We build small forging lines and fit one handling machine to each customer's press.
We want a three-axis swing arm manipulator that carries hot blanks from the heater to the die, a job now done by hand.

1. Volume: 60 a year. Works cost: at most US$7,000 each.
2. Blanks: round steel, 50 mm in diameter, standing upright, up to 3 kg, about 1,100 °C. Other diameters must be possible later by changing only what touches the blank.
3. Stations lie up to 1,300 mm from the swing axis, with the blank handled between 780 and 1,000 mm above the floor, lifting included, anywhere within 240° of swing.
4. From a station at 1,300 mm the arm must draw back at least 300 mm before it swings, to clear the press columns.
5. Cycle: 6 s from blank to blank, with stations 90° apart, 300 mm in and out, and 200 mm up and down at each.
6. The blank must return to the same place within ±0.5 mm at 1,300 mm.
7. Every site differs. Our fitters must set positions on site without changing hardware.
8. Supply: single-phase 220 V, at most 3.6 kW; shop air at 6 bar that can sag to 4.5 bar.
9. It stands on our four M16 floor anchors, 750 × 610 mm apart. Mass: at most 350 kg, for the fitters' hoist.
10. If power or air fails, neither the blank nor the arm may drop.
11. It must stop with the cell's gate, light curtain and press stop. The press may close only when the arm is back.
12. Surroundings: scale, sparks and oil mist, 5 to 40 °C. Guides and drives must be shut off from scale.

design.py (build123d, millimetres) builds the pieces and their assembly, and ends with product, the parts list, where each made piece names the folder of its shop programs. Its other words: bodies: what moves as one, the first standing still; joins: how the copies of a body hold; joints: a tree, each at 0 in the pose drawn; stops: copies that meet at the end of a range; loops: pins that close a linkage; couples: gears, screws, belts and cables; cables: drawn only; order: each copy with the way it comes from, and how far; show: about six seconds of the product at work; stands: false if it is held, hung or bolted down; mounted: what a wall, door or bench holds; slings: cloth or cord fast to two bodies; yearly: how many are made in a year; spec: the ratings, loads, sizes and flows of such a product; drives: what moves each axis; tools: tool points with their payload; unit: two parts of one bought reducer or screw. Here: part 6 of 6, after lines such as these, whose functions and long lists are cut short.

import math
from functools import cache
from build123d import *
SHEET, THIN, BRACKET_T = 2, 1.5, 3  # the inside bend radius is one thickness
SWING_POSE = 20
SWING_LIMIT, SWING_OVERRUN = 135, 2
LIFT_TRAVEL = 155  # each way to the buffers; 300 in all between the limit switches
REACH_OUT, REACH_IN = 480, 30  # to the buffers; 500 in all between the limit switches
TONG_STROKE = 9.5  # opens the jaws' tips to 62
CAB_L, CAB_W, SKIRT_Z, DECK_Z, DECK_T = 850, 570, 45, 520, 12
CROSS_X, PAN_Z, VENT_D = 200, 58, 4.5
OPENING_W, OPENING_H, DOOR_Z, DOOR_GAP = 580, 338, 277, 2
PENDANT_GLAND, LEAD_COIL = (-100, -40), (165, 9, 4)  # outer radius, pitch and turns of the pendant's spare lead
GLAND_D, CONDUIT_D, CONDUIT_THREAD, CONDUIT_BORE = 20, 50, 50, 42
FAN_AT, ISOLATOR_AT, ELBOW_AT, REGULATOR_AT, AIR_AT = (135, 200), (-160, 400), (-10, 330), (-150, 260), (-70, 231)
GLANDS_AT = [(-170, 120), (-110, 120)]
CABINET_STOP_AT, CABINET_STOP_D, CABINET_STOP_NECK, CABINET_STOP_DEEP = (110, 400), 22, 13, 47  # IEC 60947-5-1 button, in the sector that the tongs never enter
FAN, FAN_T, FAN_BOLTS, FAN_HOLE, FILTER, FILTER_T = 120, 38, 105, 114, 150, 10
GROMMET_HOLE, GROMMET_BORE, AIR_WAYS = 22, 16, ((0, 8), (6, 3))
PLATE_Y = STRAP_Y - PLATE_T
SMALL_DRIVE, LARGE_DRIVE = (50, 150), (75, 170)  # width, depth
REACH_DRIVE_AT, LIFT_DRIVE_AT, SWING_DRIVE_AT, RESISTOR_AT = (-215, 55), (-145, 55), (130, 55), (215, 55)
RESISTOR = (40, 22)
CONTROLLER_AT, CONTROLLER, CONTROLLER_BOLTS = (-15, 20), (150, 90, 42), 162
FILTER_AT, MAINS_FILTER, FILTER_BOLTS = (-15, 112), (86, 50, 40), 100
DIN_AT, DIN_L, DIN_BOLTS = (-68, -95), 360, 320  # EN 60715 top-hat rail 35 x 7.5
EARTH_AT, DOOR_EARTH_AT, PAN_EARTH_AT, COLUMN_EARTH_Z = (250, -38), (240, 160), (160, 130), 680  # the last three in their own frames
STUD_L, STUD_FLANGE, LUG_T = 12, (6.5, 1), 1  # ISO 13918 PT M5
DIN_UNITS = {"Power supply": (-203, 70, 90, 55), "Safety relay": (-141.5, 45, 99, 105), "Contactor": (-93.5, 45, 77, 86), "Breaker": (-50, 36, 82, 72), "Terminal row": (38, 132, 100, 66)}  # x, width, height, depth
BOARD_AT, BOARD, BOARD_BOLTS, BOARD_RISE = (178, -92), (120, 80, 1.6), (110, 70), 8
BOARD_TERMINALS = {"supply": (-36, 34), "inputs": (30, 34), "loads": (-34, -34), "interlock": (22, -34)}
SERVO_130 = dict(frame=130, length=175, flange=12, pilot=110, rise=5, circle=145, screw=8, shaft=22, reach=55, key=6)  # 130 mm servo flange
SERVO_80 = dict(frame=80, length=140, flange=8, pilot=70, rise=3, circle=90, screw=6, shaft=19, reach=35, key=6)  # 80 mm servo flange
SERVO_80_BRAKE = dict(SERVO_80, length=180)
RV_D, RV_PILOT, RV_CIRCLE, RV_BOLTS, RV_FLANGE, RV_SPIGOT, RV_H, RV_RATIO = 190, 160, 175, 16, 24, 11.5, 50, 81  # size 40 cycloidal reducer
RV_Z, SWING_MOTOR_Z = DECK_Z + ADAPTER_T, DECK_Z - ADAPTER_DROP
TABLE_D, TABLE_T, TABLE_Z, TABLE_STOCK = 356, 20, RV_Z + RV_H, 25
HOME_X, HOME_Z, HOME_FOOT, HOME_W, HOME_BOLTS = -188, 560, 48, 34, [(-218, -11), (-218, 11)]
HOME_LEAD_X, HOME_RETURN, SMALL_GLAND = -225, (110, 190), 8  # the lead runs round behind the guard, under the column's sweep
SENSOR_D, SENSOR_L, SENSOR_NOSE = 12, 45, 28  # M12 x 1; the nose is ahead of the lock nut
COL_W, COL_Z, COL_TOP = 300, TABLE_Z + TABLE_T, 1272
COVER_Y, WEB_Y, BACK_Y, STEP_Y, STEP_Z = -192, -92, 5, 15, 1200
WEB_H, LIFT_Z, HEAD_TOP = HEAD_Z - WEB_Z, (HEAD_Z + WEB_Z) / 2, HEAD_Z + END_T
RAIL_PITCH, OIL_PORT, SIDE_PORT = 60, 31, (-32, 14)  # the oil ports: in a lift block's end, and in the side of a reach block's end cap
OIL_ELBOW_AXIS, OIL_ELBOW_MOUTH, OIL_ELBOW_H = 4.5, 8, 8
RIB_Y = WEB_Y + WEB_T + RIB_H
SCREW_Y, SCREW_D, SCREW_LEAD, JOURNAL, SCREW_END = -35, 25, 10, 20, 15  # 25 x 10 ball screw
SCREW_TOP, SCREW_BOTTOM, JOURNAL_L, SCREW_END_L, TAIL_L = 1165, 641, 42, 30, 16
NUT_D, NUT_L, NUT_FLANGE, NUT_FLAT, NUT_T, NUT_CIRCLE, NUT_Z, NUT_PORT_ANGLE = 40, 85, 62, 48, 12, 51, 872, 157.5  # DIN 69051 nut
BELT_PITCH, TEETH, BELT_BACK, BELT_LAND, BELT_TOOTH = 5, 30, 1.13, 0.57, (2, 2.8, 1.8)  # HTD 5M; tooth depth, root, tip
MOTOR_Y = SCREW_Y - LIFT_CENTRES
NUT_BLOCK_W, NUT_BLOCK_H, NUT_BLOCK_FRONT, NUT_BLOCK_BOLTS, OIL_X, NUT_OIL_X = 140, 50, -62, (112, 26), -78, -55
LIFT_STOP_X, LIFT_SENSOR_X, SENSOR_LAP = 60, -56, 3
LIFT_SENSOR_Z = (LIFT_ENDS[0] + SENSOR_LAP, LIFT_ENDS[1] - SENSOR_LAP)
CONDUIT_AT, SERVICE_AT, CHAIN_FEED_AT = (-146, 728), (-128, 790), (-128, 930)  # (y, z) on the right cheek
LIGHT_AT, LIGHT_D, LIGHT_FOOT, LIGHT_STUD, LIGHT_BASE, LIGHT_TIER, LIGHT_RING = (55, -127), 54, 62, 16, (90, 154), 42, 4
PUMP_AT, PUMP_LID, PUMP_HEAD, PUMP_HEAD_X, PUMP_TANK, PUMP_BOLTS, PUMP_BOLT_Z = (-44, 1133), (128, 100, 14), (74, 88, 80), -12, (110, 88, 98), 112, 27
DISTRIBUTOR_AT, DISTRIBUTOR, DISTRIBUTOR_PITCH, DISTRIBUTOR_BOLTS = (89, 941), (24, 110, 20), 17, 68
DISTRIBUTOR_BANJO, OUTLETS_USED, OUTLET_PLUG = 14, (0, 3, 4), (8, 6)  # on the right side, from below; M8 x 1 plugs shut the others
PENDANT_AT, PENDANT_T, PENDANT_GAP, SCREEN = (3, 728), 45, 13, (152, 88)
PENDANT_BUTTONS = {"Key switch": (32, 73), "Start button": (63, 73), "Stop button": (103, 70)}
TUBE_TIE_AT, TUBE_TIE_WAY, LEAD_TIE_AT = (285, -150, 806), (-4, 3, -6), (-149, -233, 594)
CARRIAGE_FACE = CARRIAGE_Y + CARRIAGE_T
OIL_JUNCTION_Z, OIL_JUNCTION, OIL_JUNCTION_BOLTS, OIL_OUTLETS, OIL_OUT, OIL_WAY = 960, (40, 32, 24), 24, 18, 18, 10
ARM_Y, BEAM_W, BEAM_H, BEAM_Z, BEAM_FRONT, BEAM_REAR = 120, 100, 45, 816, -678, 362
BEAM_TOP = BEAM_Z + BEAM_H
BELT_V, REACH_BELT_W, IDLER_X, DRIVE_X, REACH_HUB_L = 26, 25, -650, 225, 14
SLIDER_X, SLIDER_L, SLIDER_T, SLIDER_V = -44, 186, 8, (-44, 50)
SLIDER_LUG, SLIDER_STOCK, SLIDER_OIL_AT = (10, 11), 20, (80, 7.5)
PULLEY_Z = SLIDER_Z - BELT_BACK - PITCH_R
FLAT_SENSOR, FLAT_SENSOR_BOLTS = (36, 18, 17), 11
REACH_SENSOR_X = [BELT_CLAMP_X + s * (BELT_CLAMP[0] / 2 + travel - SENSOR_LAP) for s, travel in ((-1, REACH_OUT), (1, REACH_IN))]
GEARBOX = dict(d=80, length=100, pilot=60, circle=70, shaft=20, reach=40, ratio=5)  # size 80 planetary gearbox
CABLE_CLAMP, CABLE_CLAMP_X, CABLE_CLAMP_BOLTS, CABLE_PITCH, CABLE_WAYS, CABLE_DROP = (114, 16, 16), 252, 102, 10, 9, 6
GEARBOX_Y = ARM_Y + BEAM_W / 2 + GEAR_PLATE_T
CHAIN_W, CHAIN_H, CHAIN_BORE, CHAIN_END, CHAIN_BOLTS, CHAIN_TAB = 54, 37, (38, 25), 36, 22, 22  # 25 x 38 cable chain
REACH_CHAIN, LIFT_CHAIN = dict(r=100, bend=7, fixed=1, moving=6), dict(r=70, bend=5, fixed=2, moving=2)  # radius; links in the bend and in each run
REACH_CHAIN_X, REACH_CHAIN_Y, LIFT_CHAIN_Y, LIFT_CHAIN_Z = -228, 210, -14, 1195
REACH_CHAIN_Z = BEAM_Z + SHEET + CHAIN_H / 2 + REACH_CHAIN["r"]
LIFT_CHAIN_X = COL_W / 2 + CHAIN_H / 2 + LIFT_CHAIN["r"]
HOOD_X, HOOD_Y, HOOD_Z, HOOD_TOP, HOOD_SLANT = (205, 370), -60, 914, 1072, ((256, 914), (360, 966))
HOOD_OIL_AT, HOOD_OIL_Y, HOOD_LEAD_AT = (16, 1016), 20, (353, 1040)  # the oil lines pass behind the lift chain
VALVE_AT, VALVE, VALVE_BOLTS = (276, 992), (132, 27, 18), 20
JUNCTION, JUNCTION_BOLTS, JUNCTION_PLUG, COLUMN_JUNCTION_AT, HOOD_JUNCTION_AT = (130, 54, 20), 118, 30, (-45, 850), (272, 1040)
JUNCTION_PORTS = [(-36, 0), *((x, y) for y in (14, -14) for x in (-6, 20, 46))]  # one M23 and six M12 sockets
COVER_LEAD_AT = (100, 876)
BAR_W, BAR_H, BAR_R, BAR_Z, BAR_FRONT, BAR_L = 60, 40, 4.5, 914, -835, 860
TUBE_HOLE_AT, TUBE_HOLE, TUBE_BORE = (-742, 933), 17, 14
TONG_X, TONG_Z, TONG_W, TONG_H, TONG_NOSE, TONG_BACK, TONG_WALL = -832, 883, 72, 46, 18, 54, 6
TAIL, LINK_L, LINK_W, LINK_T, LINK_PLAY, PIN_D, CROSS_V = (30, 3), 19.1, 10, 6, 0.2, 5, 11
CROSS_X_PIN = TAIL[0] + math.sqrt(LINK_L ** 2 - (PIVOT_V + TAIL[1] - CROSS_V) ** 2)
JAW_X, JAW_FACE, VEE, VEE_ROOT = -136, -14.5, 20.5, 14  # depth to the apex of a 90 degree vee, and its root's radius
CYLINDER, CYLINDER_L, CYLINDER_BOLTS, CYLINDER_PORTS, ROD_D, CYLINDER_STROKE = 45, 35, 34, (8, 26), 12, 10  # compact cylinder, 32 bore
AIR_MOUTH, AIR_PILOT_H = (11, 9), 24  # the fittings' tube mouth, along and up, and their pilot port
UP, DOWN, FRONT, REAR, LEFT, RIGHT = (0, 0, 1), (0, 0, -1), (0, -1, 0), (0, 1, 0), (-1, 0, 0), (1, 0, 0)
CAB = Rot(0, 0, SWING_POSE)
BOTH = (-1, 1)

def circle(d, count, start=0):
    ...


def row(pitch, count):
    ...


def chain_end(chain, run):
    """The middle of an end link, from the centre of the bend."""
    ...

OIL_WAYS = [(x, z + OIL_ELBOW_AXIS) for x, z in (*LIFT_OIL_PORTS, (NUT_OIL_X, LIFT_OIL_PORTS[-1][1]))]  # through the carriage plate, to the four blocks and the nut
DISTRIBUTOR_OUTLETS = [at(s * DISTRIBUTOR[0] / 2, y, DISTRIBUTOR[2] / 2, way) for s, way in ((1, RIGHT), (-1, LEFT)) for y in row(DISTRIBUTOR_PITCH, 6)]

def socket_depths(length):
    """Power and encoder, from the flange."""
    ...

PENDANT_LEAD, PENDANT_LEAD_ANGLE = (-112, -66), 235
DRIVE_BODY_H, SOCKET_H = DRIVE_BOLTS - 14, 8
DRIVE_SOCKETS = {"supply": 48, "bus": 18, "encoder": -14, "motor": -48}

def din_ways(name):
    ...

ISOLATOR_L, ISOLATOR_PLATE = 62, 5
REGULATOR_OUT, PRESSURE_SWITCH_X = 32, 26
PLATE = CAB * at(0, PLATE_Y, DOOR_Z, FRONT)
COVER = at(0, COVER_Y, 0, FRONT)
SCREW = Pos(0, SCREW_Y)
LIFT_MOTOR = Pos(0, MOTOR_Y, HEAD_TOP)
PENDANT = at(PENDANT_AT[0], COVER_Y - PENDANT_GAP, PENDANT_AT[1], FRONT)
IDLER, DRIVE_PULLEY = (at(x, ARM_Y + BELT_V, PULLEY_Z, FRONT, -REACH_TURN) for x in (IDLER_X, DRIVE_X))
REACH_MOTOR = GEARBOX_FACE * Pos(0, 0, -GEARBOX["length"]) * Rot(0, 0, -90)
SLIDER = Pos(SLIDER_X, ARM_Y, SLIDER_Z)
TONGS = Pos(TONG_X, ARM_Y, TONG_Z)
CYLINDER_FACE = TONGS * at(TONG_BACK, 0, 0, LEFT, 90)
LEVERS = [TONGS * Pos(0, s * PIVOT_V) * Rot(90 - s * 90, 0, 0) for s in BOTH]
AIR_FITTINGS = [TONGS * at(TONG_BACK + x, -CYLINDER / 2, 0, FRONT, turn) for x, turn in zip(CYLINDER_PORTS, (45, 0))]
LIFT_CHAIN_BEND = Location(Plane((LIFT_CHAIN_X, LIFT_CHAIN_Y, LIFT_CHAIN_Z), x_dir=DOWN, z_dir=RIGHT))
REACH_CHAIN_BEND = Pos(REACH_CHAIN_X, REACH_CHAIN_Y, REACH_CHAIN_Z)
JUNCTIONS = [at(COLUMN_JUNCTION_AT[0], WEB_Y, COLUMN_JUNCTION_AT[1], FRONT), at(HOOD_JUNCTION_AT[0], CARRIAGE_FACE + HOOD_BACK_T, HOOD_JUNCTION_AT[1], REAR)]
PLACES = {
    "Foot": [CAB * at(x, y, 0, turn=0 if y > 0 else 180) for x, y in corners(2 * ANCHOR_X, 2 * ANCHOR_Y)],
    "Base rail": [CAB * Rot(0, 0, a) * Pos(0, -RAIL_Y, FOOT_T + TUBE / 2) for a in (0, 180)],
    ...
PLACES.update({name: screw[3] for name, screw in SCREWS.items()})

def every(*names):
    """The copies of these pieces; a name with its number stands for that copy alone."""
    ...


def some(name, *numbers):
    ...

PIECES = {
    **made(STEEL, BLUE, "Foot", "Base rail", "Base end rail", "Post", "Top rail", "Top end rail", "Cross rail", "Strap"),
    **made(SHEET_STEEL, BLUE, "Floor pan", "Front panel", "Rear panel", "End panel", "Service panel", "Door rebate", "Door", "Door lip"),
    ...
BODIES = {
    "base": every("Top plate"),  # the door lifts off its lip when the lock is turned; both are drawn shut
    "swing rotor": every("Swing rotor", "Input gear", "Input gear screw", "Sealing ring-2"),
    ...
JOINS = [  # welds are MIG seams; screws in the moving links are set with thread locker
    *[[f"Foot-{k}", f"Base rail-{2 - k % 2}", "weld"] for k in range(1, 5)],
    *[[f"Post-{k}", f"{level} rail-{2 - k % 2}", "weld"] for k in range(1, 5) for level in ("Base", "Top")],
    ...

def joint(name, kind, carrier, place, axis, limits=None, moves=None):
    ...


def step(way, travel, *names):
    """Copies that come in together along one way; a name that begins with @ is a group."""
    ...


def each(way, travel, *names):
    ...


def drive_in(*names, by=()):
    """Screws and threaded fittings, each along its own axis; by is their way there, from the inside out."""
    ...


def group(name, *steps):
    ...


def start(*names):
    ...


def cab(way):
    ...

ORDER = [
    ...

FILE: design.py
    group("beam", start("Beam"),
          group("reach guide", start("Reach rail"), step(LEFT, 620, "Reach block-1"), step(RIGHT, 140, "Reach block-2")),
          step(UP, 40, "@reach guide"), *drive_in(*some("Reach rail screw", *range(1, 9), 12)),
          *[{**screw, "aside": {block: [-4 * RAIL_PITCH, 0, 0] for block in every("Reach block")}} for screw in drive_in(*some("Reach rail screw", 9, 10, 11))],
          group("idler", start("Idler"), step(FRONT, 20, "Idler bearing inner-1", "Idler bearing outer-1"), step(REAR, 20, "Idler bearing inner-2", "Idler bearing outer-2")),
          group("return", start("Idler block"), step(REAR, 30, "Idler axle"), step(REAR, 50, "@idler"), step(REAR, 10, "Idler circlip")),
          step(UP, 20, "Idler dowel"), step(UP, 60, "@return", "Reach stop", "Reach sensor"), *drive_in("Idler screw", "Reach stop screw", "Sensor screw", "Reach buffer", "Oil elbow-5", "Oil tee"),
          group("reach drive", start("Gearbox case", "Gearbox output", "Gearbox input"), step(REAR, 60, "Reach motor", "Reach rotor"), *drive_in("Reach motor screw"), step(RIGHT, 50, "Hub set screw"),
                group("plate", start("Gearbox plate"), step(REAR, 20, "Yoke dowel")), step(FRONT, 60, "@plate"), *drive_in("Gearbox screw"), step(FRONT, 50, "Drive pulley"),
                group("stub", start("Stub axle"), step(FRONT, 20, "Outboard bearing inner", "Outboard bearing outer"), step(FRONT, 10, "Stub circlip")),
                step(FRONT, 20, "@stub"), *drive_in("Stub screw"), *drive_in("Pulley set screw-3", by=[(0, 0, 60)]), step(FRONT, 70, "Bearing yoke"), *drive_in("Yoke screw")),
          step(UP, 80, "@reach drive"), step(REAR, 30, "Tension block"), *drive_in("Tension block screw", "Earth lug-5", "Earth screw"),
          step(UP, 40, "Belt clamp"), {"put": every("Reach belt"), "in_place": "threaded"},
          step(UP, 30, "Slider plate"), *drive_in("Reach block screw", "Belt clamp screw", "Jack screw", "Gearbox plate screw"),
          step(UP, 110, "Motor cover"), *drive_in("Motor cover screw"),
          step(UP, 100, "Far cover"), step(REAR, 20, "Lead grommet"), step(LEFT, 40, "End cap-1"),
          *drive_in(*some("Beam cover screw", *range(6, 12)), *some("End cap screw", 1, 2, 3, 4)),
          *each(UP, 60, "Seat dowel", "Bar seat"), *drive_in("Seat screw"),
          step(REAR, 30, "Chain tray"), step(DOWN, 30, "Cable clamp"), *drive_in("Tray screw", "Cable clamp screw")),
    step(UP, 30, "@beam"),
    *drive_in("Beam screw", by=[(0, 0, -15), (0, 400, 0)]),
    group("hood", start("Hood back"), step(FRONT, 60, "Valve hood"), *each(UP, 30, "Hood top", "Chain guide"), step(FRONT, 30, "Guide rib"),
          step(DOWN, 180, "Valve"), step(REAR, 30, "Junction box-2", "Hood grommet"), *drive_in("Valve screw", *some("Junction screw", 3, 4)), step(LEFT, 20, "Grommet-2")),
    step(RIGHT, 320, "@hood"),
    *drive_in("Hood screw"),
    step(UP, 200, "Lift chain", "Lift chain end"),
    *drive_in("Lift chain screw", "Guide screw"),
    *each(UP, 60, "@bar", "Bar cap"),
    *drive_in("Bar cap screw"),
    step(UP, 30, "Chain bracket"),
    *drive_in("Chain bracket screw"),
    step(REAR, 80, "Reach chain", "Reach chain end"),
    *drive_in("Reach chain screw"),
    step(RIGHT, 1100, "Near cover"),
    step(RIGHT, 40, "End cap-2"),
    *drive_in(*some("Beam cover screw", *range(1, 6)), *some("End cap screw", 5, 6, 7, 8)),
    group("cover", start("Front cover"), step(LEFT, 30, "Left cheek"),
          step(FRONT, 40, "Oil pump", "Pump panel", "Pump tank", "Distributor", "Pendant hanger"), *drive_in("Pump screw", "Pump nut", "Distributor screw", "Hanger screw", *some("Sheet nut", 11, 12)),
          *drive_in("Outlet plug"), step(UP, 30, "Light base"), *drive_in("Light nut"), *each(UP, 50, "Green lens", "Light ring-1", "Amber lens", "Light ring-2", "Red lens", "Light ring-3", "Light cap")),
    step(FRONT, 120, "@cover"),
    *drive_in("Cover screw"),
    {"put": every("Pendant", "Pendant screen", "Left keypad", "Right keypad", "Hand wheel", *PENDANT_BUTTONS), "path": [[0, 0, 52], [0, -80, 0]]},
    {"put": every("Tube tie", "Lead tie"), "in_place": "tied"},
]

MAIN_JOINTS = [
    # The pendant is parked on the column; for work it is taken outside the fence, on its 5 m of lead. It is drawn as riding on the column
    joint("swing", "hinge", "base", Pos(0, 0, TABLE_Z), UP, [SWING_POSE - SWING_LIMIT, SWING_POSE + SWING_LIMIT], "column"),
    joint("lift", "slide", "column", Pos(0, RIB_Y, LIFT_Z), UP, [-LIFT_TRAVEL, LIFT_TRAVEL], "carriage"),
    joint("reach", "slide", "carriage", SLIDER * Pos(0, BELT_V), LEFT, [-REACH_IN, REACH_OUT], "bar"),
    joint("tongs", "slide", "bar", CYLINDER_FACE, RIGHT, [0, TONG_STROKE], "piston"),
]
INNER_JOINTS = [
    joint("swing rotor", "hinge", "base", Pos(0, 0, SWING_MOTOR_Z), UP),
    joint("lift screw", "hinge", "column", SCREW * Pos(0, 0, SCREW_TOP), UP),
    joint("lift rotor", "hinge", "column", LIFT_MOTOR, UP),
    joint("reach pulley", "hinge", "carriage", DRIVE_PULLEY, FRONT),
    joint("idler", "hinge", "carriage", IDLER, FRONT),
    joint("reach rotor", "hinge", "carriage", REACH_MOTOR, FRONT),
    *[joint(f"{side} finger", "hinge", "bar", lever, UP) for side, lever in zip(("near", "far"), LEVERS)],
    *[joint(f"{side} link", "hinge", f"{side} finger", lever * Pos(*TAIL), UP) for side, lever in zip(("near", "far"), LEVERS)],
]


def laid(body, d, *points, frame=Pos()):
    """Straight runs with bends of 3.5 diameters between them; None keeps a coordinate."""
    filled = [points[0]]
    for point in points[1:]:
        filled.append([old if new is None else new for old, new in zip(filled[-1], point)])
    knees = [(frame * Pos(*point)).position for point in filled]
    ways = [(b - a).normalized() for a, b in zip(knees, knees[1:])]
    through = [[body, knees[0], ways[0]]]
    for knee, a, b in zip(knees[1:], ways, ways[1:]):
        lead = 3.5 * d * math.tan(math.radians(a.get_angle(b)) / 2)
        through += [[body, knee - a * lead, a], [body, knee + b * lead, b]]
    return through + [[body, knees[-1], ways[-1]]]


def hanging(first, last, *stations):
    """A free length through (body, point) stations, which leaves along first and arrives along last."""
    points = [Vector(point) for _, point in stations]
    chords = [(b - a).normalized() for a, b in zip(points, points[1:])]
    ways = [Vector(first), *(a + b for a, b in zip(chords, chords[1:])), Vector(last)]
    return [[body, point, way.normalized()] for (body, _), point, way in zip(stations, points, ways)]


def in_chain(bend, chain, fixed, moving, y, z):
    """From the fixed end of a cable chain to its moving end, at (y, z) in its section."""
    r = chain["r"] + z
    mouths = [chain_end(chain, run) + CHAIN_END / 2 for run in ("fixed", "moving")]
    links = [(body, bend * Rot(0, angle, 0) * Pos(x, y, -r)) for body, angle, x in ((fixed, 0, mouths[0]), (fixed, 0, 0), (fixed, 40, 0), (moving, 140, 0), (moving, 180, 0), (moving, 180, -mouths[1]))]
    return [[body, link.position, -Plane(link).x_dir] for body, link in links]


def cable(d, finish, *lengths):
    return {"d": d, "finish": finish, "through": [[body, [round(v, 2) for v in point], [round(v, 4) for v in way]] for length in lengths for body, point, way in length]}


def in_cabinet(d, *points):
    """Points are (along, up, out) from the middle of the electrical plate."""
    return laid("base", d, *points, frame=PLATE)


def jumper(d, finish, source, load, out, *knees):
    return cable(d, finish, in_cabinet(d, source, (None, None, out), *[(*knee, None) for knee in knees], (*load[:2], None), load))


def terminal(name, number, side):
    x, _, height, depth = DIN_UNITS[name]
    return x + din_ways(name)[number], DIN_AT[1] + side * height * 3 / 8, depth - 12


def socket(drive, name, aside=0):
    size = LARGE_DRIVE if drive is SWING_DRIVE_AT else SMALL_DRIVE
    return drive[0], drive[1] + DRIVE_SOCKETS[name] + aside, size[1] + SOCKET_H


def controller(x, side):
    return CONTROLLER_AT[0] + x, CONTROLLER_AT[1] + side * (CONTROLLER[1] / 2 - 10), CONTROLLER[2] + SOCKET_H


def board(x, y):
    return BOARD_AT[0] + x, BOARD_AT[1] + y, BOARD_RISE + BOARD[2] + 3


def mains_filter(x):
    return FILTER_AT[0] + x, FILTER_AT[1], MAINS_FILTER[2]


def service(place, inward):
    """A place on the service panel, and so far inside it."""
    return CAB_L / 2 - inward, place[1] - DOOR_Z, PLATE_Y - place[0]


def spot(place, *offset):
    return tuple((place * Pos(*offset)).position)


def junction(number, port):
    return spot(JUNCTIONS[number], *JUNCTION_PORTS[port], JUNCTION[2] + JUNCTION_PLUG)


def lug(number, side, frame=Pos()):
    return spot(frame.inverse() * PLACES["Earth lug"][number], 5 * side, 0, LUG_T / 2)


def on_base(*points):
    return [("base", cab(point)) for point in points]


def on_column(*points):
    return [("column", point) for point in points]


def on_bar(*points):
    return [("bar", point) for point in points]


CONDUIT_WAY = hanging(
    cab(RIGHT), LEFT, *on_base((CAB_L / 2 + 16, *ELBOW_AT), (475, -10, 332), (545, -35, 420), (530, -68, 535), (575, -105, 600), (690, -150, 598), (785, -200, 545), (795, -245, 432),
                               (690, -270, 323), (500, -302, 274), (375, -325, 282), (312, -348, 350), (322, -352, 435), (336, -352, 546)),
    *on_column((395, -160, 660), (282, -146, 715), (COL_W / 2 + 45, *CONDUIT_AT), (COL_W / 2 + 16, *CONDUIT_AT)))
CONDUIT_PLACES = [*circle(28, 7), (0, 0)]


def in_conduit(k):
    return [[body, point + Vector(0, *CONDUIT_PLACES[k]), way] for body, point, way in CONDUIT_WAY[1:-1]]


def to_column(k, d, source, out, level, *onward):
    """From a terminal in the cabinet, through the conduit, to points inside the column."""
    (a, b), (x, z, y) = CONDUIT_PLACES[k], service(ELBOW_AT, 0)
    return [*in_cabinet(d, source, (None, None, out), (source[0] + 90, level, None), (230, None, None), (320, z + b, y - a), (x, None, None)), *in_conduit(k),
            *laid("column", d, (COL_W / 2, CONDUIT_AT[0] + a, CONDUIT_AT[1] + b), *onward)]


FEED_PLACES = [*circle(21, 4, 45), (0, 3), (-2.5, -2), (2.5, -2), (14, 0)]
LIFT_CHAIN_PLACES = [(-14, -5), (4, -5), (-5, -5), (13, -5), (8, 7), (0, 7), (-8, 7), (15, 7)]


def up_to_feed(k, x):
    a, b = FEED_PLACES[k]
    return (x, None, None), (None, CHAIN_FEED_AT[0] + a, CHAIN_FEED_AT[1] + b), (COL_W / 2 - 5, None, None)


def to_hood(k, d, *onward):
    """Out of the column's cheek, through the lift chain and down into the hood."""
    (a, b), (y, z) = FEED_PLACES[k], LIFT_CHAIN_PLACES[k]
    rise, drop = LIFT_CHAIN_X - LIFT_CHAIN["r"] - z, LIFT_CHAIN_X + LIFT_CHAIN["r"] + z
    return [*laid("column", d, (COL_W / 2 - 3, CHAIN_FEED_AT[0] + a, CHAIN_FEED_AT[1] + b), (182, None, None), (rise, LIFT_CHAIN_Y - y, 1000), (None, None, 1040)),
            *in_chain(LIFT_CHAIN_BEND, LIFT_CHAIN, "column", "carriage", -y * Plane(LIFT_CHAIN_BEND).y_dir.Y, z),
            *laid("carriage", d, (drop, LIFT_CHAIN_Y - y, HOOD_TOP - 4), *onward)]


def under_beam(way):
    """Down from the hood, to one way of the clamp under the beam."""
    return (CABLE_CLAMP_X + row(CABLE_PITCH, CABLE_WAYS)[way], None, 880), (None, None, BEAM_Z - CABLE_DROP)


def from_hood_box(port, way):
    """From a socket behind the hood, down between the hood and the beam's cover."""
    return junction(1, port), (None, 102, None), (None, None, 985), (None, 46, 935), *under_beam(way)


def to_tongs(way, d, *onward):
    """Through the clamp and the reach chain, to the open rear end of the bar."""
    y, middle, top = 7 * (way - 3.5), BAR_Z + BAR_H / 2, REACH_CHAIN_Z + REACH_CHAIN["r"]
    return [*laid("carriage", d, (under_beam(way)[0][0], CLAMP_RUN_Y + 5, BEAM_Z - CABLE_DROP), (None, REACH_CHAIN_Y + y, None), (130, None, None), (60, None, REACH_CHAIN_Z - REACH_CHAIN["r"]), (-100, None, None)),
            *in_chain(REACH_CHAIN_BEND, REACH_CHAIN, "carriage", "bar", y, 0),
            *laid("bar", d, (80, REACH_CHAIN_Y + y, top), (125, None, None), (None, ARM_Y + SLIDER_OIL_AT[1] * (way - 4), middle), *onward)]


def air_to_tongs(port, lane, hole, fitting):
    mouth = Vector(spot(fitting, AIR_MOUTH[0], 0, AIR_MOUTH[1]))
    near, (x, z) = ARM_Y - BAR_W / 2, TUBE_HOLE_AT
    return cable(6, PALE, laid("carriage", 6, (VALVE_AT[0] + port, CARRIAGE_FACE - VALVE[2] - 10, VALVE_AT[1]), (None, -45, None), *under_beam(lane), (None, CLAMP_RUN_Y, None)),
                 to_tongs(lane, 6, (-640, None, None), (x + hole, None, z), (None, near - 2, None)),
                 hanging((0, -1, -1), -Plane(fitting).x_dir, *on_bar((x + hole + 2, near - 18, z - 6), (mouth.X + 18, near - 14, mouth.Z + 18), mouth)))


def in_tie(k):
    return spot(Location(Plane(TUBE_TIE_AT, z_dir=TUBE_TIE_WAY)), *circle(9 if k else 7.5, 4)[k])


def oil_line(k, outlet, swell, *onward):
    """From the distributor round the cover's edge, and through the lift chain to the carriage."""
    (a, b), (x, y, z) = circle(9, 4)[k - 3], spot(COVER * Pos(*DISTRIBUTOR_AT) * DISTRIBUTOR_OUTLETS[outlet], 0, 0, 8)
    round_edge = hanging(RIGHT, LEFT, *on_column((x, y, z), (190, y + 2, z - 3), (255 + swell, -190, z - 32), (285 + swell, -172, 870), in_tie(k - 3), (225, SERVICE_AT[0] + a, SERVICE_AT[1] + b)))
    return [*round_edge, *laid("column", 4, (COL_W / 2 + 10, SERVICE_AT[0] + a, SERVICE_AT[1] + b), *up_to_feed(k, 112 - 6 * (k - 4))), *to_hood(k, 4, *onward)]


def out_of_hood(rise):
    """Through the hood's side, and out round the bellows' guide to the carriage's face."""
    return (None, None, HOOD_OIL_AT[1] + rise), (235, HOOD_OIL_Y, None), (180, None, None), (150, CARRIAGE_FACE + OIL_OUT, None)


def oil_mouth(place, side=1):
    return spot(place, side * OIL_ELBOW_MOUTH, 0, OIL_ELBOW_AXIS)


def to_lift_block(elbow):
    x, y, z = oil_mouth(elbow)
    outlet = (math.copysign(OIL_JUNCTION[0] / 2 + 8, x), CARRIAGE_FACE + OIL_OUT, OIL_JUNCTION_Z + math.copysign(OIL_OUTLETS / 2, z - OIL_JUNCTION_Z))
    return cable(4, PALE, laid("carriage", 4, outlet, (x, None, None), (None, None, z), (None, y, None)))


def spare_lead():
    """The pendant's lead lies coiled on the floor under the cabinet while the pendant is parked."""
    radius, pitch, turns = LEAD_COIL
    polar = [*((radius - pitch * k / 8, 45 * k) for k in range(8 * turns + 1)), (110, 45), (65, 90)]
    return [Vector(*PENDANT_GLAND, 5) + Vector(r, 0).rotate(Axis.Z, angle - 40) for r, angle in polar]


POWER, SIGNAL, DC, EARTH, PALE, AIR = "black rubber", "grey rubber", "blue rubber", "green rubber", "#e6e4dc plastic", "blue plastic"
SWING_SOCKETS = [(SERVO_130["frame"] / 2 + 14, SWING_MOTOR_Z - z - DOOR_Z, PLATE_Y) for z in socket_depths(SERVO_130["length"])]
LIFT_SOCKETS = [(SERVO_80["frame"] / 2 + 14, MOTOR_Y, HEAD_TOP - z) for z in socket_depths(SERVO_80_BRAKE["length"])]
REACH_SOCKETS = [(DRIVE_X, GEARBOX_Y + GEARBOX["length"] + y, PULLEY_Z - SERVO_80["frame"] / 2 - 14) for y in socket_depths(SERVO_80["length"])]
ISOLATOR_BACK, EARTH_LUG = service(ISOLATOR_AT, SHEET + ISOLATOR_L), lug(0, 1, PLATE)
REGULATOR_PORT = (CAB_L / 2 + REGULATOR_OUT, AIR_AT[1] - DOOR_Z, PLATE_Y - REGULATOR_AT[0] - 32)
PRESSURE_SWITCH = service((REGULATOR_AT[0] + PRESSURE_SWITCH_X, REGULATOR_AT[1]), -REGULATOR_OUT)
PENDANT_TIP = Plane(PENDANT * Pos(*PENDANT_LEAD, PENDANT_T / 2) * Rot(0, 0, PENDANT_LEAD_ANGLE) * Pos(50))
PUMP_GLAND = (PUMP_AT[0] + PUMP_HEAD_X - PUMP_HEAD[0] / 2 - 22, COVER_Y - 55, PUMP_AT[1] + 64)
PUMP_OUTLET = (PUMP_AT[0] + PUMP_LID[0] / 2 - 12, COVER_Y - PUMP_LID[1] + 14, PUMP_AT[1] + PUMP_LID[2] + 12)
DISTRIBUTOR_INLET = (DISTRIBUTOR_AT[0], COVER_Y - DISTRIBUTOR[2] / 2, DISTRIBUTOR_AT[1] + DISTRIBUTOR[1] / 2 + DISTRIBUTOR_BANJO)
LEAD_Y, LEAD_Z, CLAMP_RUN_Y, UNDER_DRIVES = ARM_Y + BELT_V, BEAM_TOP + 5, 80, -37
NUT_OIL, NUT_OIL_Y = spot(PLACES["Oil fitting"][0], 0, 0, 10), SCREW_Y + OIL_X * math.tan(math.radians(NUT_PORT_ANGLE))
OIL_TEE, PILOT = PLACES["Oil tee"][0], [Vector(spot(fitting, 0, 0, AIR_PILOT_H)) for fitting in AIR_FITTINGS]
SENSOR_LEADS = [  # inside the beam's covers, to the outer and the inner sensor
    [(None, 163, None), (60, None, LEAD_Z), (REACH_SENSOR_X[0] + 70, None, None), (REACH_SENSOR_X[0] + 40, LEAD_Y, None)],
    [(None, 168, None), (None, LEAD_Y, LEAD_Z)],
]

# Rails: 220 V 17 A from the mains cord (3 x 2.5 mm2), by isolator, C20 breaker and filter, to the 24 V supply, and by the 25 A contactor to the three drives.
#        24 V 4.2 A from that supply, by the terminal row: controller 0.4 A, pendant 0.35 A, safety relay and contactor 0.4 A, fan 0.25 A, lift brake 0.5 A,
#        oil pump 0.85 A, valve 0.13 A, stack light 0.13 A, sensors 0.1 A, relay coils 0.1 A. Air, 6 bar, from the regulator by an 8 mm tube to the valve.
# Swing motor: swing drive, 4 x 1.5 mm2, 28 A peak; its encoder by its own lead. The braking resistor hangs on this drive; the small drives have their own.
# Lift motor: lift drive, 4 x 0.75 mm2 and a brake pair, 17 A peak, and an encoder lead, through the conduit. Brake: relay K1, which the lift drive's brake output works.
# Reach motor: reach drive, 4 x 0.75 mm2, 17 A peak, and an encoder lead, through the conduit and the lift chain.
# Home sensor and air pressure switch: their own leads to the controller. Each junction box has its own trunk from the terminal row to its M23, and each M12 socket carries two signals at most.
#        Column's box, 7 signals on the 19-core trunk: sockets 1 and 4 the lift limit sensors, 2 the red and amber lamps, 3 the green lamp, 6 the oil pump (relay K2) and its level switch.
#        Hood's box, 6 signals on a 10-core trunk through the conduit and the lift chain: sockets 1 and 2 the valve coils, 5 and 6 the reach limit sensors, 4 the cylinder's two switches.
# Stop buttons on the pendant and the cabinet, the pendant's enabling switch, and the cell's gate, light curtain and press stop on the interlock lead: two channels
#        each to the safety relay. Its instant contacts make the drives brake at full torque and stop the press and the feeder; 0.5 s later its delayed contacts
#        drop the drives' torque, the contactor and the relay board's supply, and so the brake. The valve stays as it is, and the check valve holds the tongs without air.
# Press: dry 24 V contacts K3 (controller) and K4 (the reach drive's own "arm drawn in" output) in series; feeder: K5; both, and the press's top-dead-centre signal,
#        by the terminal row, on the interlock lead. Fan: terminal row.
# Earth: from the cord to the stud on the electrical plate, and by the rail's earth terminals to the frame, the door, the column and the gearbox plate; each motor by its own lead.
# Oil: to the ball nut, by the oil junction to the four lift blocks, and through the reach chain to both reach blocks. The pale tubes are PTFE.
CABLES = [
    cable(10, POWER, in_cabinet(10, service(GLANDS_AT[0], -22), (280, None, None), (None, ISOLATOR_BACK[1] - 12, ISOLATOR_BACK[2]), (ISOLATOR_BACK[0], None, None))),
    cable(7, POWER, in_cabinet(7, (ISOLATOR_BACK[0], ISOLATOR_BACK[1] + 14, ISOLATOR_BACK[2]), (250, None, None), (None, terminal("Breaker", 1, -1)[1], None), (DIN_UNITS["Breaker"][0], None, None), terminal("Breaker", 1, -1))),
    cable(4, EARTH, in_cabinet(4, (ISOLATOR_BACK[0], ISOLATOR_BACK[1], ISOLATOR_BACK[2] - 18), (300, None, None), (None, EARTH_LUG[1], None), (EARTH_LUG[0], None, 40), EARTH_LUG)),

    cable(4, EARTH, in_cabinet(4, terminal("Terminal row", 2, -1), (None, None, lug(1, -1, PLATE)[2]), (lug(1, -1, PLATE)[0], -180, None), lug(1, -1, PLATE))),
    cable(4, EARTH, in_cabinet(4, lug(1, 1, PLATE), (None, -185, None), (300, -205, 200), (130, None, 420), (*lug(2, 1, PLATE)[:2], 460), lug(2, 1, PLATE))),
    cable(4, EARTH, to_column(7, 4, terminal("Terminal row", 2, 1), 222, -45, (50, None, None), (lug(3, 1)[0], -130, COLUMN_EARTH_Z), lug(3, 1))),
    cable(4, EARTH, laid("column", 4, lug(3, -1), (None, -115, None), (None, None, 720), *up_to_feed(7, 40)),
          to_hood(7, 4, (None, None, 965), *under_beam(8), (None, 175, None), (lug(4, 1)[0], 205, None), (None, None, lug(4, 1)[2]), lug(4, 1))),
    jumper(7, POWER, terminal("Breaker", 1, 1), mains_filter(-28), 100),
    jumper(7, POWER, mains_filter(16), terminal("Contactor", 3, 1), 115),
    jumper(5, POWER, mains_filter(32), terminal("Power supply", 4, -1), 132),
    jumper(6, POWER, terminal("Contactor", 0, -1), socket(REACH_DRIVE_AT, "supply"), 190),
    jumper(6, POWER, terminal("Contactor", 1, -1), socket(LIFT_DRIVE_AT, "supply"), 198),
    jumper(7, POWER, terminal("Contactor", 3, -1), socket(SWING_DRIVE_AT, "supply", -5), 270, (SWING_DRIVE_AT[0], -124)),
    jumper(5, POWER, socket(SWING_DRIVE_AT, "supply", 6), (RESISTOR_AT[0], RESISTOR_AT[1] + 55, RESISTOR[1]), 200),
    jumper(5, DC, terminal("Power supply", 4, 1), terminal("Terminal row", 0, 1), 124),
    jumper(6, SIGNAL, terminal("Terminal row", 4, 1), controller(38, -1), 100),
    jumper(5, DC, terminal("Terminal row", 0, -1), terminal("Safety relay", 1, -1), 120),
    jumper(6, SIGNAL, terminal("Terminal row", 11, -1), terminal("Safety relay", 3, -1), 132),
    cable(4, SIGNAL, in_cabinet(4, service(CABINET_STOP_AT, CABINET_STOP_DEEP), (330, None, None), (None, UNDER_DRIVES, 135), (-80, None, None), (*terminal("Safety relay", 3, 1)[:2], None), terminal("Safety relay", 3, 1))),
    jumper(3, DC, terminal("Safety relay", 1, 1), terminal("Contactor", 0, 1), 108),
    jumper(4, SIGNAL, terminal("Safety relay", 0, 1), socket(LIFT_DRIVE_AT, "bus", -8), 176),
    jumper(4, SIGNAL, socket(LIFT_DRIVE_AT, "bus", -8), socket(REACH_DRIVE_AT, "bus", -8), 174),
    jumper(4, SIGNAL, terminal("Safety relay", 0, 1), socket(SWING_DRIVE_AT, "bus", -8), 208, (90, UNDER_DRIVES)),
    jumper(5, SIGNAL, controller(-64, 1), socket(LIFT_DRIVE_AT, "bus"), 184),
    jumper(5, SIGNAL, socket(LIFT_DRIVE_AT, "bus", 8), socket(REACH_DRIVE_AT, "bus"), 178),
    jumper(5, SIGNAL, controller(50, -1), socket(SWING_DRIVE_AT, "bus"), 200),
    jumper(4, SIGNAL, controller(62, -1), board(*BOARD_TERMINALS["inputs"]), 70),
    *[jumper(3, SIGNAL, socket(drive, "bus", 4), board(BOARD_TERMINALS["inputs"][0] + x, BOARD_TERMINALS["inputs"][1]), out, (drive[0] + 20, UNDER_DRIVES), (160, UNDER_DRIVES))
      for drive, x, out in ((LIFT_DRIVE_AT, -10, 186), (REACH_DRIVE_AT, 5, 194))],
    jumper(4, DC, terminal("Safety relay", 0, -1), board(*BOARD_TERMINALS["supply"]), 142),
    jumper(5, SIGNAL, board(*BOARD_TERMINALS["interlock"]), terminal("Terminal row", 15, 1), 92),
    jumper(4, DC, board(*BOARD_TERMINALS["loads"]), terminal("Terminal row", 20, -1), 84),
    cable(10, SIGNAL, in_cabinet(10, terminal("Terminal row", 15, -1), (None, None, service(GLANDS_AT[1], 0)[2]), (290, service(GLANDS_AT[1], 0)[1], None), service(GLANDS_AT[1], -22))),
    cable(5, POWER, in_cabinet(5, terminal("Terminal row", 18, -1), (None, None, 104), (300, None, None), (340, service(FAN_AT, 0)[1] - 57, service(FAN_AT, 0)[2] + 30), (service(FAN_AT, SHEET + FAN_T)[0], None, None))),
    cable(3, POWER, in_cabinet(3, PRESSURE_SWITCH, (None, 0, None), (None, None, service(AIR_AT, 0)[2]), (None, service(AIR_AT, 0)[1] + AIR_WAYS[1][0], None), (300, None, None), (controller(20, -1)[0], None, 200),
                               (None, controller(0, -1)[1], 120), controller(20, -1))),
    cable(8, POWER, in_cabinet(8, socket(SWING_DRIVE_AT, "motor"), (None, None, PLATE_Y), (170, 60, None), (150, SWING_SOCKETS[0][1], None), SWING_SOCKETS[0])),
    cable(6, SIGNAL, in_cabinet(6, socket(SWING_DRIVE_AT, "encoder"), (None, None, PLATE_Y), (105, SWING_SOCKETS[1][1], None), SWING_SOCKETS[1])),
    cable(4, POWER, laid("base", 4, (HOME_X - BRACKET_T - SENSOR_L + SENSOR_NOSE, 0, HOME_Z), (HOME_LEAD_X - 2, None, None), (HOME_LEAD_X, 55, None), (-150, 135, 590), (-40, 197, 560), (*HOME_RETURN, 555), (None, None, DECK_Z + 10), frame=CAB),
          in_cabinet(4, (HOME_RETURN[0], DECK_Z - DOOR_Z, PLATE_Y - HOME_RETURN[1]), (None, 160, None), (controller(-50, 1)[0], None, 90), (None, controller(0, 1)[1], None), controller(-50, 1))),
    cable(8, POWER, hanging(PENDANT_TIP.x_dir, (1, -1, -3), *on_column(PENDANT_TIP.origin, LEAD_TIE_AT, Vector(LEAD_TIE_AT) + Vector(2, -2, -12))),
          hanging(cab((0.1, -1, -0.6)), UP, *on_base((-208, -240, 546), (-203, -292, 526), (-203, -308, 465), (-245, -315, 390), (-307, -320, 286), (-380, -330, 212), (-350, -335, 150), (-225, -325, 80), (-135, -305, 30),
                                                     (-85, -265, 6), *spare_lead(), (*PENDANT_GLAND, PAN_Z - 22))),
          in_cabinet(8, (PENDANT_GLAND[0], PAN_Z - 15 - DOOR_Z, PLATE_Y - PENDANT_GLAND[1]), (None, -150, None), (*terminal("Terminal row", 5, -1)[:2], 150), terminal("Terminal row", 5, -1))),
    cable(CONDUIT_D, POWER, CONDUIT_WAY),
    cable(8, POWER, to_column(0, 8, socket(LIFT_DRIVE_AT, "motor", -5), 230, -10, (100, None, None), (None, MOTOR_Y, LIFT_SOCKETS[0][2]), LIFT_SOCKETS[0])),
    jumper(4, DC, terminal("Terminal row", 20, 1), socket(LIFT_DRIVE_AT, "motor", 7), 180),
    cable(6, SIGNAL, to_column(1, 6, socket(LIFT_DRIVE_AT, "encoder"), 240, 0, (80, None, None), (None, MOTOR_Y, LIFT_SOCKETS[1][2]), LIFT_SOCKETS[1])),
    cable(8, POWER, to_column(2, 8, socket(REACH_DRIVE_AT, "motor"), 250, -20, *up_to_feed(0, 60)),
          to_hood(0, 8, (None, None, 965), *under_beam(6), (None, 200, None), (240, 290, 778), (DRIVE_X, REACH_SOCKETS[0][1], None), REACH_SOCKETS[0])),
    cable(6, SIGNAL, to_column(3, 6, socket(REACH_DRIVE_AT, "encoder"), 260, -30, *up_to_feed(1, 70)),
          to_hood(1, 6, (None, None, 965), *under_beam(7), (None, 240, None), (258, 350, 785), (DRIVE_X, REACH_SOCKETS[1][1], None), REACH_SOCKETS[1])),
    cable(9, SIGNAL, to_column(4, 9, terminal("Terminal row", 8, -1), 215, -60, (100, None, None), (20, -176, None), (junction(0, 0)[0], None, None), (None, None, junction(0, 0)[2]), junction(0, 0))),
    cable(8, AIR, in_cabinet(8, REGULATOR_PORT, (None, None, service(AIR_AT, 0)[2]), (340, None, None), (None, service(ELBOW_AT, 0)[1] + CONDUIT_PLACES[5][1], service(ELBOW_AT, 0)[2] - CONDUIT_PLACES[5][0]), (CAB_L / 2, None, None)),
          in_conduit(5), laid("column", 8, (COL_W / 2, CONDUIT_AT[0] + CONDUIT_PLACES[5][0], CONDUIT_AT[1] + CONDUIT_PLACES[5][1]), *up_to_feed(3, 90)),
          to_hood(3, 8, (None, None, 1055), (VALVE_AT[0], -32, VALVE_AT[1]), (None, CARRIAGE_FACE - VALVE[2] - 10, None))),
    cable(6, SIGNAL, to_column(6, 6, terminal("Terminal row", 13, -1), 205, -75, *up_to_feed(2, 50)),
          to_hood(2, 6, (None, None, HOOD_LEAD_AT[1]), (HOOD_LEAD_AT[0], None, None), (None, 112, None), (junction(1, 0)[0], None, None), junction(1, 0))),
    *[cable(4, POWER, laid("column", 4, junction(0, port), (None, -160, None), (LIFT_SENSOR_X, None, z), (None, WEB_Y - SENSOR_L + SENSOR_NOSE, None))) for port, z in zip((4, 1), LIFT_SENSOR_Z)],
    *[cable(3.5, POWER, laid("column", 3.5, junction(0, port), (None, -174 + 2 * s, None), (112, None, 1000), (None, -165 + 2 * s, 1160), (100, LIGHT_AT[1] + 2 * s, 1205), (LIGHT_AT[0], None, 1230),
                             (None, None, COL_TOP + 20))) for port, s in zip((2, 3), BOTH)],
    cable(6, POWER, laid("column", 6, (PUMP_GLAND[0] + 20, *PUMP_GLAND[1:]), (PUMP_GLAND[0] + 5, None, None)),
          hanging(LEFT, LEFT, *on_column(PUMP_GLAND, (-146, -244, 1165), (-132, -222, 1070), (-50, -205, 982), (36, -212, 940), (90, -217, 926), (168, -213, 916), (248, -195, 889), (287, -170, 847),
                                         in_tie(0), (225, SERVICE_AT[0] + 4.5, SERVICE_AT[1]))),
          laid("column", 6, (COL_W / 2 + 10, SERVICE_AT[0] + 4.5, SERVICE_AT[1]), (70, None, None), (junction(0, 6)[0], -168, None), (None, None, junction(0, 6)[2]), junction(0, 6))),
    cable(4, PALE, hanging(UP, DOWN, *on_column(PUMP_OUTLET, (40, -268, 1172), (78, -240, 1132), (100, -212, 1080), DISTRIBUTOR_INLET))),
    cable(4, PALE, oil_line(4, 4, 14, (None, None, 965), *under_beam(5), (None, CLAMP_RUN_Y, None)),
          to_tongs(5, 4, (SLIDER_X + SLIDER_OIL_AT[0], None, None), (None, None, oil_mouth(OIL_TEE)[2]), max(oil_mouth(OIL_TEE, s) for s in BOTH))),
    cable(4, PALE, laid("bar", 4, min(oil_mouth(OIL_TEE, s) for s in BOTH), oil_mouth(PLACES["Oil elbow"][4]))),
    cable(4, PALE, oil_line(5, 3, 7, *out_of_hood(2.5), (-15, None, None), (NUT_OIL_X, None, OIL_WAYS[-1][1]), (None, NUT_OIL_Y - 4, None), (OIL_X, NUT_OIL_Y, 950), (None, None, NUT_OIL[2]), NUT_OIL)),
    cable(4, PALE, oil_line(6, 0, -7, *out_of_hood(-2.5), (0, None, None), (None, None, OIL_JUNCTION_Z + OIL_JUNCTION[1] / 2 + 8))),
    *[to_lift_block(elbow) for elbow in PLACES["Oil elbow"][:4]],
    *[cable(3, POWER, laid("carriage", 3, junction(1, port), (None, 100, None), (HOOD_LEAD_AT[0] + 2 * s, None, HOOD_LEAD_AT[1] + 5), (None, -38, None), (VALVE_AT[0] + s * (VALVE[0] / 2 - 14), None, VALVE_AT[1]),
                           (None, CARRIAGE_FACE - VALVE[2] - 15, None))) for port, s in ((2, -1), (1, 1))],
    *[cable(3, POWER, laid("carriage", 3, *from_hood_box(6 - way, way), (None, 192 + 2 * s, None), (COVER_LEAD_AT[0] + 2 * s, None, None), (None, None, COVER_LEAD_AT[1]),
                           *SENSOR_LEADS[way], (REACH_SENSOR_X[way] - s * FLAT_SENSOR[0] / 2, None, None))) for way, s in enumerate(BOTH)],
    air_to_tongs(16, 4, -3.5, AIR_FITTINGS[0]),
    air_to_tongs(-16, 3, 3.5, AIR_FITTINGS[1]),
    cable(3, PALE, hanging(FRONT, REAR, *on_bar(PILOT[0], PILOT[0] + Vector(-3, -16), (PILOT[0] + PILOT[1]) / 2 + Vector(0, -29), PILOT[1] + Vector(3, -16), PILOT[1]))),  # the check valve's pilot tube
    cable(4, POWER, laid("carriage", 4, *from_hood_box(4, 2), (None, CLAMP_RUN_Y, None)),
          to_tongs(2, 4, (-640, None, None), (TUBE_HOLE_AT[0], None, None), (None, ARM_Y - BAR_W / 2 - 2, TUBE_HOLE_AT[1] - 5)),
          hanging(DOWN, LEFT, *on_bar((TUBE_HOLE_AT[0] + 8, ARM_Y - BAR_W / 2 - 14, 908), (TONG_X + TONG_BACK + CYLINDER_L, ARM_Y - 9.5, TONG_Z + CYLINDER / 2 - 1.5)))),
]

product = {
    "name": "Three-axis swing arm forging manipulator",
    "yearly": 60,
    "pieces": PIECES,
    "bodies": BODIES,
    "joins": JOINS,
    "joints": MAIN_JOINTS + INNER_JOINTS,
    "stops": [
        {"joint": "lift", "at": -LIFT_TRAVEL, "between": ["Nut block-1", "Buffer-3"]},
        {"joint": "lift", "at": LIFT_TRAVEL, "between": ["Nut block-1", "Buffer-4"]},
        {"joint": "reach", "at": REACH_OUT, "between": ["Slider plate-1", "Reach buffer-1"]},
        {"joint": "reach", "at": -REACH_IN, "between": ["Slider plate-1", "Reach buffer-2"]},
        {"joint": "tongs", "at": TONG_STROKE, "between": ["Crosshead-1", "Tong body-1"]},
    ],
    "loops": [{"between": [f"{side} link", "piston"], "at": list((TONGS * Pos(CROSS_X_PIN, s * CROSS_V)).position), "axis": list(UP)} for side, s in zip(("near", "far"), BOTH)],
    "couples": [
        {"follows": "swing rotor", "drive": "swing", "ratio": RV_RATIO, "between": ["Input gear-1", "Reducer output-1"], "unit": True},
        {"follows": "lift screw", "drive": "lift", "ratio": -360 / SCREW_LEAD, "between": ["Ball screw-1", "Ball nut-1"], "unit": True},
        {"follows": "lift rotor", "drive": "lift screw", "between": ["Motor pulley-1", "Screw pulley-1"], "belt": "Lift belt-1"},
        # The belt's ends travel with the clamp on the slider; the belt is drawn as a closed loop that stands on the carriage
        {"follows": "reach pulley", "drive": "reach", "ratio": 360 / (TEETH * BELT_PITCH), "between": ["Drive pulley-1", "Belt clamp-1"], "belt": "Reach belt-1"},
        {"follows": "idler", "drive": "reach pulley", "between": ["Idler-1", "Drive pulley-1"], "belt": "Reach belt-1"},
        {"follows": "reach rotor", "drive": "reach pulley", "ratio": GEARBOX["ratio"], "between": ["Gearbox input-1", "Gearbox output-1"], "unit": True},
    ],
    "slings": [
        ["Lift chain-1", "column", "carriage"], ["Reach chain-1", "carriage", "bar"],  # cable chains of hinged links, each drawn as one piece
        *[[bellows, "column", "carriage"] for bellows in every("Bellows")],
    ],
    "drives": [
        {"joint": "swing", "by": ["Swing motor-1", "Swing rotor-1"], "rated": 300, "peak": 900, "speed": 180},
        {"joint": "lift", "by": ["Lift motor-1", "Lift rotor-1"], "rated": 1300, "peak": 3900, "speed": 500, "brake": True},
        {"joint": "reach", "by": ["Reach motor-1", "Reach rotor-1"], "rated": 450, "peak": 1300, "speed": 1500},
        {"joint": "tongs", "by": ["Cylinder-1", "Piston rod-1"], "rated": 410, "peak": 480, "speed": 60},
    ],
    "tools": [{"on": "Tong body-1", "at": [TONG_X + JAW_X, ARM_Y, TONG_Z], "payload_kg": 3}],
    "cables": CABLES,
    "order": ORDER,
    "show": [
        {"move": {"tongs": TONG_STROKE, "lift": -110, "reach": 300}, "seconds": 0.9},
        {"move": {"tongs": 0}, "seconds": 0.3},
        {"move": {"lift": 120, "reach": 0}, "seconds": 0.9},
        {"move": {"swing": -80}, "seconds": 1},
        {"move": {"lift": -40, "reach": 460}, "seconds": 0.9},
        {"move": {"tongs": TONG_STROKE}, "seconds": 0.3},
        {"move": {"lift": 0, "reach": 0}, "seconds": 0.7},
        {"move": {"swing": 0, "tongs": 0}, "seconds": 1},
    ],
    "stands": False,
    "mounted": every("Foot"),
    "spec": {
        "grams": 290000,
        "volts": 220,
        "watts": 3600,
    },
}
